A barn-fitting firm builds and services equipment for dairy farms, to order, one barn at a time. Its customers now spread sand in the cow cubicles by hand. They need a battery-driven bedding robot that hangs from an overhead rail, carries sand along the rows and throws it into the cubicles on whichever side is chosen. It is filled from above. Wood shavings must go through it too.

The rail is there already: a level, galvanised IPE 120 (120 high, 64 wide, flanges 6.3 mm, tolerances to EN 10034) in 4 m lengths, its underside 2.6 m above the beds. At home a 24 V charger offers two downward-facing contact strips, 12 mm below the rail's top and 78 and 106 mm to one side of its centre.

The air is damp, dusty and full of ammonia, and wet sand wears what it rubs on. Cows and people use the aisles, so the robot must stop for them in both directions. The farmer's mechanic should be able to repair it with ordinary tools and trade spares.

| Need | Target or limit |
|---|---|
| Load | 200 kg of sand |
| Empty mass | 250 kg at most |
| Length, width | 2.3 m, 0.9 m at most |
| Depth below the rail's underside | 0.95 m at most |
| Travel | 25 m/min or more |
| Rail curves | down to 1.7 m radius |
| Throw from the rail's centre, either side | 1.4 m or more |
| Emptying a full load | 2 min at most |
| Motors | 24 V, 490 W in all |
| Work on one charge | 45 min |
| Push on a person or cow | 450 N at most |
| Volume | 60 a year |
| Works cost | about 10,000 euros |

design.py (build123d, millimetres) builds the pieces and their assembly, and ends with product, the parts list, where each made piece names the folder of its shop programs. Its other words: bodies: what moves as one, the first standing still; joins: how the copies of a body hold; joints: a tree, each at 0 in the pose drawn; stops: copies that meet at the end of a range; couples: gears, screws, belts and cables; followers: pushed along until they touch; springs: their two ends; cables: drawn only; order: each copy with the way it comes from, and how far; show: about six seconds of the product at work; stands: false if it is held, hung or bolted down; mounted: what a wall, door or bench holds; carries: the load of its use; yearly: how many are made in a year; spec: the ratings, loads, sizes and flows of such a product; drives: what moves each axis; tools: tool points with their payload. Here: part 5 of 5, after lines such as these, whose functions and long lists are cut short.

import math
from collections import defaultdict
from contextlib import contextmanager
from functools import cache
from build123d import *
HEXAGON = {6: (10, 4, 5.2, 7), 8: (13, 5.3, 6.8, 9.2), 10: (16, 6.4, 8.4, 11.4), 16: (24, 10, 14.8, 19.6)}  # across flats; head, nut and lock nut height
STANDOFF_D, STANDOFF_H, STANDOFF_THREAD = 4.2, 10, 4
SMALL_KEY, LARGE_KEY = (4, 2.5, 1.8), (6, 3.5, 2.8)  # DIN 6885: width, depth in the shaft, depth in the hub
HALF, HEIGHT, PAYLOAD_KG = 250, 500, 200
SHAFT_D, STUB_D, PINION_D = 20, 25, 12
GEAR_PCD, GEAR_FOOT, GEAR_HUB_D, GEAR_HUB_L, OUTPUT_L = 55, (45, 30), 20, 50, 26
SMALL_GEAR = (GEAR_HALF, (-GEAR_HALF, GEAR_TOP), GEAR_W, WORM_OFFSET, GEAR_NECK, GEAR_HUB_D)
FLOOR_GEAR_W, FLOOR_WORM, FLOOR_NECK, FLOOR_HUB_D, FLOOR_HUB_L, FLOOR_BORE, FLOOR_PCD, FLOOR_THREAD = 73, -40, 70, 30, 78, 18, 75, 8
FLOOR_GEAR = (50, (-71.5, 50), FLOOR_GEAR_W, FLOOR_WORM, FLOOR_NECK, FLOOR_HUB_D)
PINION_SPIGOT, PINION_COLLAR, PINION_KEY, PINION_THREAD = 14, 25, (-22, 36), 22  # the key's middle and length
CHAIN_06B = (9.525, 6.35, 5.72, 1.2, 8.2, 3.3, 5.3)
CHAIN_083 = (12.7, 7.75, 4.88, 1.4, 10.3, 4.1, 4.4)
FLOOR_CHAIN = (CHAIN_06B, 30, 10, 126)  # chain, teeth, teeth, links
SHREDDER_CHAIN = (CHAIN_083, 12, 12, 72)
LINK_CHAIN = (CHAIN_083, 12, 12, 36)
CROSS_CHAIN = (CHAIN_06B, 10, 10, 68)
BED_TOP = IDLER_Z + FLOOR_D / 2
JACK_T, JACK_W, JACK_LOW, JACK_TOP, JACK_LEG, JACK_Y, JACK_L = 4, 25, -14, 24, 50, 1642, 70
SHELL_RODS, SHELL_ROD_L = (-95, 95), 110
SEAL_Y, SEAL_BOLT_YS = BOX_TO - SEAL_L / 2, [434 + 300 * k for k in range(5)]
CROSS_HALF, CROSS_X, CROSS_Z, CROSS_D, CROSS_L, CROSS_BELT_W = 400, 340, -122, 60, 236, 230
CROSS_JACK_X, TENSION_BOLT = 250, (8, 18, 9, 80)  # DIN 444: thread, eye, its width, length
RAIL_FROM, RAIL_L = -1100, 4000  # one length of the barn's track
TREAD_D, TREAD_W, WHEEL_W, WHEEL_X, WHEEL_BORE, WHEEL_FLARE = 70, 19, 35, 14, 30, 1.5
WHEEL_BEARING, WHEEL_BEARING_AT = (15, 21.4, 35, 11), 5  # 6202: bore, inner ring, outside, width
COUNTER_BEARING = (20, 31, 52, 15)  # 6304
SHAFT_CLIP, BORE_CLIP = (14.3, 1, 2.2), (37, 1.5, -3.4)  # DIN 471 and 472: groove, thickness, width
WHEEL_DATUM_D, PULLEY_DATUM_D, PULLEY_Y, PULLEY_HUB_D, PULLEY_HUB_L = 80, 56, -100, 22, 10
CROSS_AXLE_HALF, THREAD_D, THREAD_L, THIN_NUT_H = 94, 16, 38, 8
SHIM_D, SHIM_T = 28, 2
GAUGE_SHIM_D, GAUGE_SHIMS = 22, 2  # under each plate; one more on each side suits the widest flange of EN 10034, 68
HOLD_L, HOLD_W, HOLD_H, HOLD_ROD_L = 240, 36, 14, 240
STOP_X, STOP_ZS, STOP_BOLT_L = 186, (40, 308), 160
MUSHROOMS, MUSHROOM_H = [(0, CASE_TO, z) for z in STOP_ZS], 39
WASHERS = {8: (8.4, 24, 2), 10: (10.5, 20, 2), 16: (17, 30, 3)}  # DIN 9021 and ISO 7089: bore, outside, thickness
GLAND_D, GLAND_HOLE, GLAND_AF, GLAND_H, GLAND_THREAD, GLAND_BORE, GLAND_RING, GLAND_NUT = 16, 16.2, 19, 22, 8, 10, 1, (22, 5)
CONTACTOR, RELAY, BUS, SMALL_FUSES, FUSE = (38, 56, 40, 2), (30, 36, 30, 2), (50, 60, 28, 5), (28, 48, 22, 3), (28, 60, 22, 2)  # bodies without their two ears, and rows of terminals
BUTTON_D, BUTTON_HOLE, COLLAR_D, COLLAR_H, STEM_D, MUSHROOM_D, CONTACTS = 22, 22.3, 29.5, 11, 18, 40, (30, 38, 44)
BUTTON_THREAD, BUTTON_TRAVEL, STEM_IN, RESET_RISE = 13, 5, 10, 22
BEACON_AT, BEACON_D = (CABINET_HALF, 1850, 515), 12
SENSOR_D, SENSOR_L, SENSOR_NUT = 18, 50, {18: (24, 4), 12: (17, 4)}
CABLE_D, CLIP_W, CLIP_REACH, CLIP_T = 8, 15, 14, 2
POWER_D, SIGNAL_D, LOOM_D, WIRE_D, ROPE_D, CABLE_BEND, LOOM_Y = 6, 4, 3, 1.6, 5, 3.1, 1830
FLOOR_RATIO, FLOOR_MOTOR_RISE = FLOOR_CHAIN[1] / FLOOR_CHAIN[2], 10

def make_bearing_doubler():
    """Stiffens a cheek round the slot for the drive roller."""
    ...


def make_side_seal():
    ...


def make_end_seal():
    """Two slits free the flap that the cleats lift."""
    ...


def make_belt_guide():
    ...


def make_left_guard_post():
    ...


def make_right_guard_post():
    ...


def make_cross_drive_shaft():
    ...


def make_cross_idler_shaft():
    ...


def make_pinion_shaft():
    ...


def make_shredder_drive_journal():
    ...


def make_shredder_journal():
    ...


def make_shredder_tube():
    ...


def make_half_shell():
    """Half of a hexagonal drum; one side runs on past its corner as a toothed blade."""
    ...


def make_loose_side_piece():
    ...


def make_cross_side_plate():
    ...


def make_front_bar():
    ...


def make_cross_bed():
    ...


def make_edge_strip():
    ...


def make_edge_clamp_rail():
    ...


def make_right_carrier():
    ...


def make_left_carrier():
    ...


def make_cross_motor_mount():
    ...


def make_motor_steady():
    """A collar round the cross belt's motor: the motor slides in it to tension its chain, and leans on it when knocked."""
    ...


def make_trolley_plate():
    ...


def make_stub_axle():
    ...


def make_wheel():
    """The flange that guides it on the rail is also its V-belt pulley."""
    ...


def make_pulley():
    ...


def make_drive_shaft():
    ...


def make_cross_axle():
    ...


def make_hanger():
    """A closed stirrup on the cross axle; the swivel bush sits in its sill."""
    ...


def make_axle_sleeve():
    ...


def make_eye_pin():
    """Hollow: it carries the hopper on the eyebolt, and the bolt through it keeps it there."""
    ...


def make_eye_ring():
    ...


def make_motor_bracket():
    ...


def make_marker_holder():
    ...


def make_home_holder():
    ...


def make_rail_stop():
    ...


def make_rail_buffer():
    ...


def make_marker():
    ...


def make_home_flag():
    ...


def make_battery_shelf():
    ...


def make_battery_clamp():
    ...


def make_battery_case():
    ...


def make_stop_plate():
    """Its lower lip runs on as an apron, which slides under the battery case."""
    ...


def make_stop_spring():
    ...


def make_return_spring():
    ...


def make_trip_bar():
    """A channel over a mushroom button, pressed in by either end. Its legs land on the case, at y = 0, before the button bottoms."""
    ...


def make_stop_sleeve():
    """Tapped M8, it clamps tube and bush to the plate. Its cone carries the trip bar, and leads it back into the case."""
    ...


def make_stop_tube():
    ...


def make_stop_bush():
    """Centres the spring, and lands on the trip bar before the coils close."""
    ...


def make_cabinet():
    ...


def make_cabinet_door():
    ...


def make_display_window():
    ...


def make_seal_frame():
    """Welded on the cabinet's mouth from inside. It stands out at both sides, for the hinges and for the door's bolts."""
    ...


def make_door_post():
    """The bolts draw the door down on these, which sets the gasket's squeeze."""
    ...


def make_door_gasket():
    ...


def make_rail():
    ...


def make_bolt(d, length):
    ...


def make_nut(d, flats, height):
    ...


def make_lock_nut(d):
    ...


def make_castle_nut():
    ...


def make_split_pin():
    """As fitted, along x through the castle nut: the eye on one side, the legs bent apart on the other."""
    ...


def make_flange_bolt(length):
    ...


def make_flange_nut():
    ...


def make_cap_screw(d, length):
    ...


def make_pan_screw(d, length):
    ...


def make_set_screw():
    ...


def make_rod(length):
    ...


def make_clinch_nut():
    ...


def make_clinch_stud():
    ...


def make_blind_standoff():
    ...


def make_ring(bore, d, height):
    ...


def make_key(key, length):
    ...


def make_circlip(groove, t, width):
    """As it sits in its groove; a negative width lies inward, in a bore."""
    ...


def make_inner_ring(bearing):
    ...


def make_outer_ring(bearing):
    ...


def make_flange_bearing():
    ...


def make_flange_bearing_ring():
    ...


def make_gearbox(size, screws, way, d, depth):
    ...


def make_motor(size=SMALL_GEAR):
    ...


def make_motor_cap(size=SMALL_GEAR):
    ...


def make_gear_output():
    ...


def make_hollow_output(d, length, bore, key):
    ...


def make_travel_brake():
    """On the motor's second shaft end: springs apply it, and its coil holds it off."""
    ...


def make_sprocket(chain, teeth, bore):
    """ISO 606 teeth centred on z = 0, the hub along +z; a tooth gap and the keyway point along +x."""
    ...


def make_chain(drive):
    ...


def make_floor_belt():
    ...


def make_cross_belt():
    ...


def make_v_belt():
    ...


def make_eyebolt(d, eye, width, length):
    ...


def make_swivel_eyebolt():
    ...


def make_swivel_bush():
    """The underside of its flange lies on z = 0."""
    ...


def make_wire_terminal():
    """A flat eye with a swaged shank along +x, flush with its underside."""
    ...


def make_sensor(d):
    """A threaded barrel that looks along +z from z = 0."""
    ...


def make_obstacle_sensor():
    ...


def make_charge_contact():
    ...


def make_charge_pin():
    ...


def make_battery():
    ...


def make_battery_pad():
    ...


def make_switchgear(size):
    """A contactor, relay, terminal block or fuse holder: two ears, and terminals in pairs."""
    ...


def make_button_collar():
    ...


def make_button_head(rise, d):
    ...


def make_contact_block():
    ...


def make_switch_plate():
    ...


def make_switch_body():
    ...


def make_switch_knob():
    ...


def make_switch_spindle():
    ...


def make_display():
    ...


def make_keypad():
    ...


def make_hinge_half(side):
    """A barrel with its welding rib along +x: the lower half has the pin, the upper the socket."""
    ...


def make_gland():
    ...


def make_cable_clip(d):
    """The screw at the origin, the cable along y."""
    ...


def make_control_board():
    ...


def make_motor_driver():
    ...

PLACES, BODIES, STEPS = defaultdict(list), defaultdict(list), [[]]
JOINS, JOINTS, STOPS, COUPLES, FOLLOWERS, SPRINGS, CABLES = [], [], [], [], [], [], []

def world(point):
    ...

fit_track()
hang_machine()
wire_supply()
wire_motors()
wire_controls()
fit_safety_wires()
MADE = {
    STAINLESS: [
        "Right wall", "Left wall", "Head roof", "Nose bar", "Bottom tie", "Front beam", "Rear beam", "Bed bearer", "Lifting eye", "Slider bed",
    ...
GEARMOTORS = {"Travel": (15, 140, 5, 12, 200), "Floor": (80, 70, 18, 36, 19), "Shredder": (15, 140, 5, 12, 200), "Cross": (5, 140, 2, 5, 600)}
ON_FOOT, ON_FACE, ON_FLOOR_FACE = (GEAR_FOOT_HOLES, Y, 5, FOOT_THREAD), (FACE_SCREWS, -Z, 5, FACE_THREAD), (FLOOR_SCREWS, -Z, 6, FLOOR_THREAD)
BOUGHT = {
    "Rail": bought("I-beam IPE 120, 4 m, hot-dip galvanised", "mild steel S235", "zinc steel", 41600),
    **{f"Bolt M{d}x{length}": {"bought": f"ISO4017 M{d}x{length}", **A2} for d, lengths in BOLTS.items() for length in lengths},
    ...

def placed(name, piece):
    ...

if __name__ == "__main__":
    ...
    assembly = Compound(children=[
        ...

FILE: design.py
        *placed("Cross drive shaft", make_cross_drive_shaft()),  # Cross drive shaft
        *placed("Cross idler shaft", make_cross_idler_shaft()),  # Cross idler shaft
        *placed("Pinion shaft", make_pinion_shaft()),  # Pinion shaft
        *placed("Shredder drive journal", make_shredder_drive_journal()),  # Shredder drive journal
        *placed("Shredder journal", make_shredder_journal()),  # Shredder journal
        *placed("Shredder tube", make_shredder_tube()),  # Shredder tube
        *placed("Half shell", make_half_shell()),  # Half shell
        *placed("Loose side piece", make_loose_side_piece()),  # Loose side piece
        *placed("Cross side plate", make_cross_side_plate()),  # Cross side plate
        *placed("Cross bed", make_cross_bed()),  # Cross bed
        *placed("Edge clamp rail", make_edge_clamp_rail()),  # Edge clamp rail
        *placed("Right carrier", make_right_carrier()),  # Right carrier
        *placed("Left carrier", make_left_carrier()),  # Left carrier
        *placed("Cross motor mount", make_cross_motor_mount()),  # Cross motor mount
        *placed("Motor steady", make_motor_steady()),  # Motor steady
        *placed("Eye pin", make_eye_pin()),  # Eye pin
        *placed("Eye ring", make_eye_ring()),  # Eye ring
        *placed("Drive shaft", make_drive_shaft()),  # Drive shaft
        *placed("Marker holder", make_marker_holder()),  # Marker holder
        *placed("Home holder", make_home_holder()),  # Home holder
        *placed("Battery shelf", make_battery_shelf()),  # Battery shelf
        *placed("Battery clamp", make_battery_clamp()),  # Battery clamp
        *placed("Battery case", make_battery_case()),  # Battery case
        *placed("Stop plate", make_stop_plate()),  # Stop plate
        *placed("Stop sleeve", make_stop_sleeve()),  # Stop sleeve
        *placed("Stop tube", make_stop_tube()),  # Stop tube
        *placed("Stop bush", make_stop_bush()),  # Stop bush
        *placed("Trip bar", make_trip_bar()),  # Trip bar
        *placed("Cabinet", make_cabinet()),  # Cabinet
        *placed("Cabinet door", make_cabinet_door()),  # Cabinet door
        *placed("Seal frame", make_seal_frame()),  # Seal frame
        *placed("Door post", make_door_post()),  # Door post
        *placed("Bearing doubler", make_bearing_doubler()),  # Bearing doubler
        *placed("Left guard post", make_left_guard_post()),  # Left guard post
        *placed("Right guard post", make_right_guard_post()),  # Right guard post
        *placed("Trolley plate", make_trolley_plate()),  # Trolley plate
        *placed("Stub axle", make_stub_axle()),  # Stub axle
        *placed("Hanger", make_hanger()),  # Hanger
        *placed("Axle sleeve", make_axle_sleeve()),  # Axle sleeve
        *placed("Motor bracket", make_motor_bracket()),  # Motor bracket
        *placed("Pulley", make_pulley()),  # Pulley
        *placed("Stop spring", make_stop_spring()),  # Stop spring
        *placed("Return spring", make_return_spring()),  # Return spring
        *placed("Wheel", make_wheel()),  # Wheel
        *placed("Cross axle", make_cross_axle()),  # Cross axle
        *placed("Rail stop", make_rail_stop()),  # Rail stop
        *placed("Rail buffer", make_rail_buffer()),  # Rail buffer
        *placed("Marker", make_marker()),  # Marker
        *placed("Home flag", make_home_flag()),  # Home flag
        *placed("Front bar", make_front_bar()),  # Front bar
        *placed("Side seal", make_side_seal()),  # Side seal
        *placed("End seal", make_end_seal()),  # End seal
        *placed("Edge strip", make_edge_strip()),  # Edge strip
        *placed("Display window", make_display_window()),  # Display window
        *placed("Door gasket", make_door_gasket()),  # Door gasket
        *placed("Belt guide", make_belt_guide()),  # Belt guide
        *placed("Control board", make_control_board()),  # Control board
        *placed("Motor driver", make_motor_driver()),  # Motor driver
        *placed("Rail", make_rail()),  # Rail
        *placed("Bolt M6x12", make_bolt(6, 12)),  # Bolt M6x12
        *placed("Bolt M6x16", make_bolt(6, 16)),  # Bolt M6x16
        *placed("Bolt M6x30", make_bolt(6, 30)),  # Bolt M6x30
        *placed("Bolt M6x35", make_bolt(6, 35)),  # Bolt M6x35
        *placed("Bolt M6x60", make_bolt(6, 60)),  # Bolt M6x60
        *placed("Bolt M6x100", make_bolt(6, 100)),  # Bolt M6x100
        *placed("Lock nut M6", make_lock_nut(6)),  # Lock nut M6
        *placed("Bolt M8x20", make_bolt(8, 20)),  # Bolt M8x20
        *placed("Bolt M8x30", make_bolt(8, 30)),  # Bolt M8x30
        *placed("Bolt M8x50", make_bolt(8, 50)),  # Bolt M8x50
        *placed("Bolt M8x70", make_bolt(8, JACK_L)),  # Bolt M8x70
        *placed("Bolt M8x160", make_bolt(8, STOP_BOLT_L)),  # Bolt M8x160
        *placed("Flange bolt M8x25", make_flange_bolt(25)),  # Flange bolt M8x25
        *placed("Flange nut M8", make_flange_nut()),  # Flange nut M8
        *placed("Lock nut M8", make_lock_nut(8)),  # Lock nut M8
        *placed("Bolt M10x30", make_bolt(10, 30)),  # Bolt M10x30
        *placed("Bolt M10x70", make_bolt(10, 70)),  # Bolt M10x70
        *placed("Bolt M10x80", make_bolt(10, 80)),  # Bolt M10x80
        *placed("Lock nut M10", make_lock_nut(10)),  # Lock nut M10
        *placed("Nut M8", make_nut(8, HEXAGON[8][0], HEXAGON[8][2])),  # Nut M8
        *placed("Nut M16", make_nut(16, HEXAGON[16][0], HEXAGON[16][2])),  # Nut M16
        *placed("Thin nut M16", make_nut(16, HEXAGON[16][0], THIN_NUT_H)),  # Thin nut M16
        *placed("Cap screw M5x12", make_cap_screw(5, 12)),  # Cap screw M5x12
        *placed("Cap screw M5x20", make_cap_screw(5, 20)),  # Cap screw M5x20
        *placed("Cap screw M6x10", make_cap_screw(6, 10)),  # Cap screw M6x10
        *placed("Pan screw M2.5x6", make_pan_screw(2.5, 6)),  # Pan screw M2.5x6
        *placed("Pan screw M3x5", make_pan_screw(3, 5)),  # Pan screw M3x5
        *placed("Pan screw M4x16", make_pan_screw(4, 16)),  # Pan screw M4x16
        *placed("Standoff M2.5", make_ring(2.5, STANDOFF_D, STANDOFF_H)),  # Standoff M2.5
        *placed("Standoff M3", make_blind_standoff()),  # Standoff M3
        *placed("Case stud", make_clinch_stud()),  # Case stud
        *placed("Hinge pin half", make_hinge_half(-1)),  # Hinge pin half
        *placed("Hinge socket half", make_hinge_half(1)),  # Hinge socket half
        *placed("Key 4x16", make_key(SMALL_KEY, 16)),  # Key 4x16
        *placed("Key 4x50", make_key(SMALL_KEY, 50)),  # Key 4x50
        *placed("Key 6x18", make_key(LARGE_KEY, 18)),  # Key 6x18
        *placed("Key 6x36", make_key(LARGE_KEY, 36)),  # Key 6x36
        *placed("Set screw M5x5", make_set_screw()),  # Set screw M5x5
        *placed("Clinch nut M6", make_clinch_nut()),  # Clinch nut M6
        *placed("Shell rod", make_rod(SHELL_ROD_L)),  # Shell rod
        *placed("Battery rod", make_rod(HOLD_ROD_L)),  # Battery rod
        *placed("Washer M8", make_ring(*WASHERS[8])),  # Washer M8
        *placed("Washer M10", make_ring(*WASHERS[10])),  # Washer M10
        *placed("Washer M16", make_ring(*WASHERS[16])),  # Washer M16
        *placed("Shim", make_ring(SHAFT_D, SHIM_D, SHIM_T)),  # Shim
        *placed("Gauge shim", make_ring(THREAD_D, GAUGE_SHIM_D, SHIM_T)),  # Gauge shim
        *placed("Shaft circlip", make_circlip(*SHAFT_CLIP)),  # Shaft circlip
        *placed("Bore circlip", make_circlip(*BORE_CLIP)),  # Bore circlip
        *placed("Eyebolt", make_swivel_eyebolt()),  # Eyebolt
        *placed("Swivel bush", make_swivel_bush()),  # Swivel bush
        *placed("Castle nut M16", make_castle_nut()),  # Castle nut M16
        *placed("Split pin", make_split_pin()),  # Split pin
        *placed("Tension bolt", make_eyebolt(*TENSION_BOLT)),  # Tension bolt
        *placed("Wire terminal", make_wire_terminal()),  # Wire terminal
        *placed("Wheel bearing inner ring", make_inner_ring(WHEEL_BEARING)),  # Wheel bearing inner ring
        *placed("Wheel bearing outer ring", make_outer_ring(WHEEL_BEARING)),  # Wheel bearing outer ring
        *placed("Counter bearing inner ring", make_inner_ring(COUNTER_BEARING)),  # Counter bearing inner ring
        *placed("Counter bearing outer ring", make_outer_ring(COUNTER_BEARING)),  # Counter bearing outer ring
        *placed("Flange bearing", make_flange_bearing()),  # Flange bearing
        *placed("Flange bearing ring", make_flange_bearing_ring()),  # Flange bearing ring
        *placed("Travel gearbox", make_gearbox(SMALL_GEAR, *ON_FOOT)),  # Travel gearbox
        *placed("Travel motor", make_motor()),  # Travel motor
        *placed("Travel motor cap", make_motor_cap()),  # Travel motor cap
        *placed("Travel brake", make_travel_brake()),  # Travel brake
        *placed("Travel gear output", make_hollow_output(GEAR_HUB_D, GEAR_HUB_L, PINION_D, SMALL_KEY)),  # Travel gear output
        *placed("Floor gearbox", make_gearbox(FLOOR_GEAR, *ON_FLOOR_FACE)),  # Floor gearbox
        *placed("Floor motor", make_motor(FLOOR_GEAR)),  # Floor motor
        *placed("Floor motor cap", make_motor_cap(FLOOR_GEAR)),  # Floor motor cap
        *placed("Floor gear output", make_hollow_output(FLOOR_HUB_D, FLOOR_HUB_L, FLOOR_BORE, LARGE_KEY)),  # Floor gear output
        *placed("Shredder gearbox", make_gearbox(SMALL_GEAR, *ON_FACE)),  # Shredder gearbox
        *placed("Shredder motor", make_motor()),  # Shredder motor
        *placed("Shredder motor cap", make_motor_cap()),  # Shredder motor cap
        *placed("Shredder gear output", make_gear_output()),  # Shredder gear output
        *placed("Cross gearbox", make_gearbox(SMALL_GEAR, *ON_FACE)),  # Cross gearbox
        *placed("Cross motor", make_motor()),  # Cross motor
        *placed("Cross motor cap", make_motor_cap()),  # Cross motor cap
        *placed("Cross gear output", make_gear_output()),  # Cross gear output
        *placed("Pinion 06B", make_sprocket(CHAIN_06B, CROSS_CHAIN[2], PINION_D)),  # Pinion 06B
        *placed("Floor pinion", make_sprocket(CHAIN_06B, FLOOR_CHAIN[2], PINION_SPIGOT)),  # Floor pinion
        *placed("Floor sprocket", make_sprocket(CHAIN_06B, FLOOR_CHAIN[1], SHAFT_D)),  # Floor sprocket
        *placed("Shredder pinion", make_sprocket(CHAIN_083, SHREDDER_CHAIN[2], PINION_D)),  # Shredder pinion
        *placed("Shredder sprocket", make_sprocket(CHAIN_083, SHREDDER_CHAIN[1], SHAFT_D)),  # Shredder sprocket
        *placed("Floor chain", make_chain(FLOOR_CHAIN)),  # Floor chain
        *placed("Cross chain", make_chain(CROSS_CHAIN)),  # Cross chain
        *placed("Shredder chain", make_chain(SHREDDER_CHAIN)),  # Shredder chain
        *placed("Link chain", make_chain(LINK_CHAIN)),  # Link chain
        *placed("Floor belt", make_floor_belt()),  # Floor belt
        *placed("Cross belt", make_cross_belt()),  # Cross belt
        *placed("V-belt", make_v_belt()),  # V-belt
        *placed("Battery", make_battery()),  # Battery
        *placed("Battery pad", make_battery_pad()),  # Battery pad
        *placed("Fuse holder", make_switchgear(FUSE)),  # Fuse holder
        *placed("Contactor", make_switchgear(CONTACTOR)),  # Contactor
        *placed("Charge relay", make_switchgear(RELAY)),  # Charge relay
        *placed("Distribution block", make_switchgear(BUS)),  # Distribution block
        *placed("Small fuse block", make_switchgear(SMALL_FUSES)),  # Small fuse block
        *placed("Emergency stop collar", make_button_collar()),  # Emergency stop collar
        *placed("Emergency stop head", make_button_head(MUSHROOM_H, MUSHROOM_D)),  # Emergency stop head
        *placed("Bumper switch collar", make_button_collar()),  # Bumper switch collar
        *placed("Bumper switch head", make_button_head(MUSHROOM_H, MUSHROOM_D)),  # Bumper switch head
        *placed("Reset button collar", make_button_collar()),  # Reset button collar
        *placed("Reset button head", make_button_head(RESET_RISE, BUTTON_D)),  # Reset button head
        *placed("Stop contact", make_contact_block()),  # Stop contact
        *placed("Start contact", make_contact_block()),  # Start contact
        *placed("Main switch body", make_switch_body()),  # Main switch body
        *placed("Main switch spindle", make_switch_spindle()),  # Main switch spindle
        *placed("Main switch plate", make_switch_plate()),  # Main switch plate
        *placed("Main switch knob", make_switch_knob()),  # Main switch knob
        *placed("Display", make_display()),  # Display
        *placed("Keypad", make_keypad()),  # Keypad
        *placed("Inductive sensor", make_sensor(SENSOR_D)),  # Inductive sensor
        *placed("Photocell", make_sensor(SENSOR_D)),  # Photocell
        *placed("Ultrasonic sensor", make_sensor(SENSOR_D)),  # Ultrasonic sensor
        *placed("Obstacle sensor", make_obstacle_sensor()),  # Obstacle sensor
        *placed("Call transmitter", make_sensor(BEACON_D)),  # Call transmitter
        *placed("Sensor nut M18", make_nut(SENSOR_D, *SENSOR_NUT[SENSOR_D])),  # Sensor nut M18
        *placed("Sensor nut M12", make_nut(BEACON_D, *SENSOR_NUT[BEACON_D])),  # Sensor nut M12
        *placed("Charge contact", make_charge_contact()),  # Charge contact
        *placed("Charge pin", make_charge_pin()),  # Charge pin
        *placed("Cable gland", make_gland()),  # Cable gland
        *placed("Gland seal", make_ring(GLAND_HOLE, GLAND_AF, GLAND_RING)),  # Gland seal
        *placed("Gland nut", make_nut(GLAND_D, *GLAND_NUT)),  # Gland nut
        *placed("Cable clip", make_cable_clip(CABLE_D)),  # Cable clip
        *placed("Lead clip", make_cable_clip(SIGNAL_D)),  # Lead clip
    ])

TRAVEL_ARM = TREAD_D / 2 * PULLEY_DATUM_D / WHEEL_DATUM_D  # millimetres of rail for each radian of the drive shaft
TRANSMISSION = 0.95  # efficiency of a chain or V-belt


def drive(name, motor, gain, speed_per_rpm):
    _, _, rated, peak, rpm = GEARMOTORS[motor]
    return {"joint": name, "by": [f"{motor} gearbox-1", f"{motor} gear output-1"], "rated": round(rated * gain * TRANSMISSION, 1), "peak": round(peak * gain * TRANSMISSION, 1), "speed": round(rpm * speed_per_rpm)}


product = {
    "name": "Rail-hung bedding robot with cross belt",
    "yearly": 60,
    "pieces": {
        **{name: {"folder": name.lower().replace(" ", "_"), "material": material, "finish": finish} for (material, finish), names in MADE.items() for name in names},
        **BOUGHT,
    },
    "bodies": dict(BODIES),
    "joins": JOINS,
    "joints": JOINTS,
    "stops": STOPS,
    "couples": COUPLES,
    "followers": FOLLOWERS,
    "springs": SPRINGS,
    "drives": [
        drive("travel", "Travel", 1000 / TRAVEL_ARM, TRAVEL_ARM * math.tau / 60) | {"brake": True, "speed": 433},  # its driver holds it to 26 m/min
        drive("floor belt", "Floor", FLOOR_RATIO, 6 / FLOOR_RATIO),
        drive("shredder", "Shredder", 1, 6),
        drive("cross belt", "Cross", 1, 6),
    ],
    "tools": [{"on": "Slider bed-1", "at": world((0, SEAL_Y, BED_TOP)), "payload_kg": PAYLOAD_KG}],
    # Rails:   24 V 60 A   two 12 V gel batteries in series, 60 A fuse, 63 A main switch (10 mm2); 28 A at work, 63 A with all at peak
    #          24 V drive  the same behind the contactor; the distribution block fuses each driver at 20 A, the floor belt's at 10 A (2.5 mm2, XT60)
    #          24 V 3 A    from the main switch through a 3 A fuse to the control board (0.34 mm2, JST XH): sensors, coils, brake
    #          5 V 1 A     converter on the control board: processor, clock, display
    #          24 V 20 A   from the charge pins: plus through the main switch's second pole, the charge relay and a 25 A fuse, minus to
    #                      the block (4 mm2); a 3 A fuse takes it to the control board too, which measures battery and charger
    # Motors:  travel, shredder and cross belt 140 W (7.5 A, 18 A peak), floor belt 70 W (3.75 A, 7.5 A peak); each has an H-bridge driver
    #          that limits at that peak, a 2 x 2.5 mm2 cable through the gland of its name, and a signal lead from the control board
    # Inputs:  marker, home, sonar, full, empty and ahead sensors (0.25 mm2), keypad, door buttons and bumper switches each
    #          reach the plug of their name on the control board
    # Outputs: display, call transmitter, charge relay, contactor and the travel motor's brake (9 W, 2 x 0.34 mm2)
    # Plugs:   each four-core lead has a housing of its own: bumper Micro-Fit 2 x 2, relay Micro-Fit 1 x 4, buttons six-way JST XH
    #          (all 0.34 mm2), ahead four-way JST XH, display JST PH (0.14 mm2)
    # Stop:    obstacle sensor, bumper switches and emergency stop lie in series. They feed the brake, the contactor's coil and a
    #          holding relay, which only reset pulls in; any of them applies the brake and shuts the drivers off
    "cables": CABLES,
    "order": STEPS[0],
    "show": [
        {"move": {"travel": -700, "floor belt": 90, "shredder": 1440, "cross belt": -2160}, "seconds": 2.7, "steady": True},
        {"move": {"travel": 500, "floor belt": 200, "shredder": 3240, "cross belt": 720}, "seconds": 3.3, "steady": True},
    ],
    "carries": [{"on": ["Slider bed-1"], "newtons": round(PAYLOAD_KG * 9.81)}],
    "stands": False,
    "mounted": ["Rail-1"],  # it hangs from the barn's trusses by brackets that are left out
    "spec": {"size": [2 * CROSS_HALF, RAIL_L, None], "grams": 220000 + BOUGHT["Rail"]["grams"], "volts": 24, "watts": 490},
}
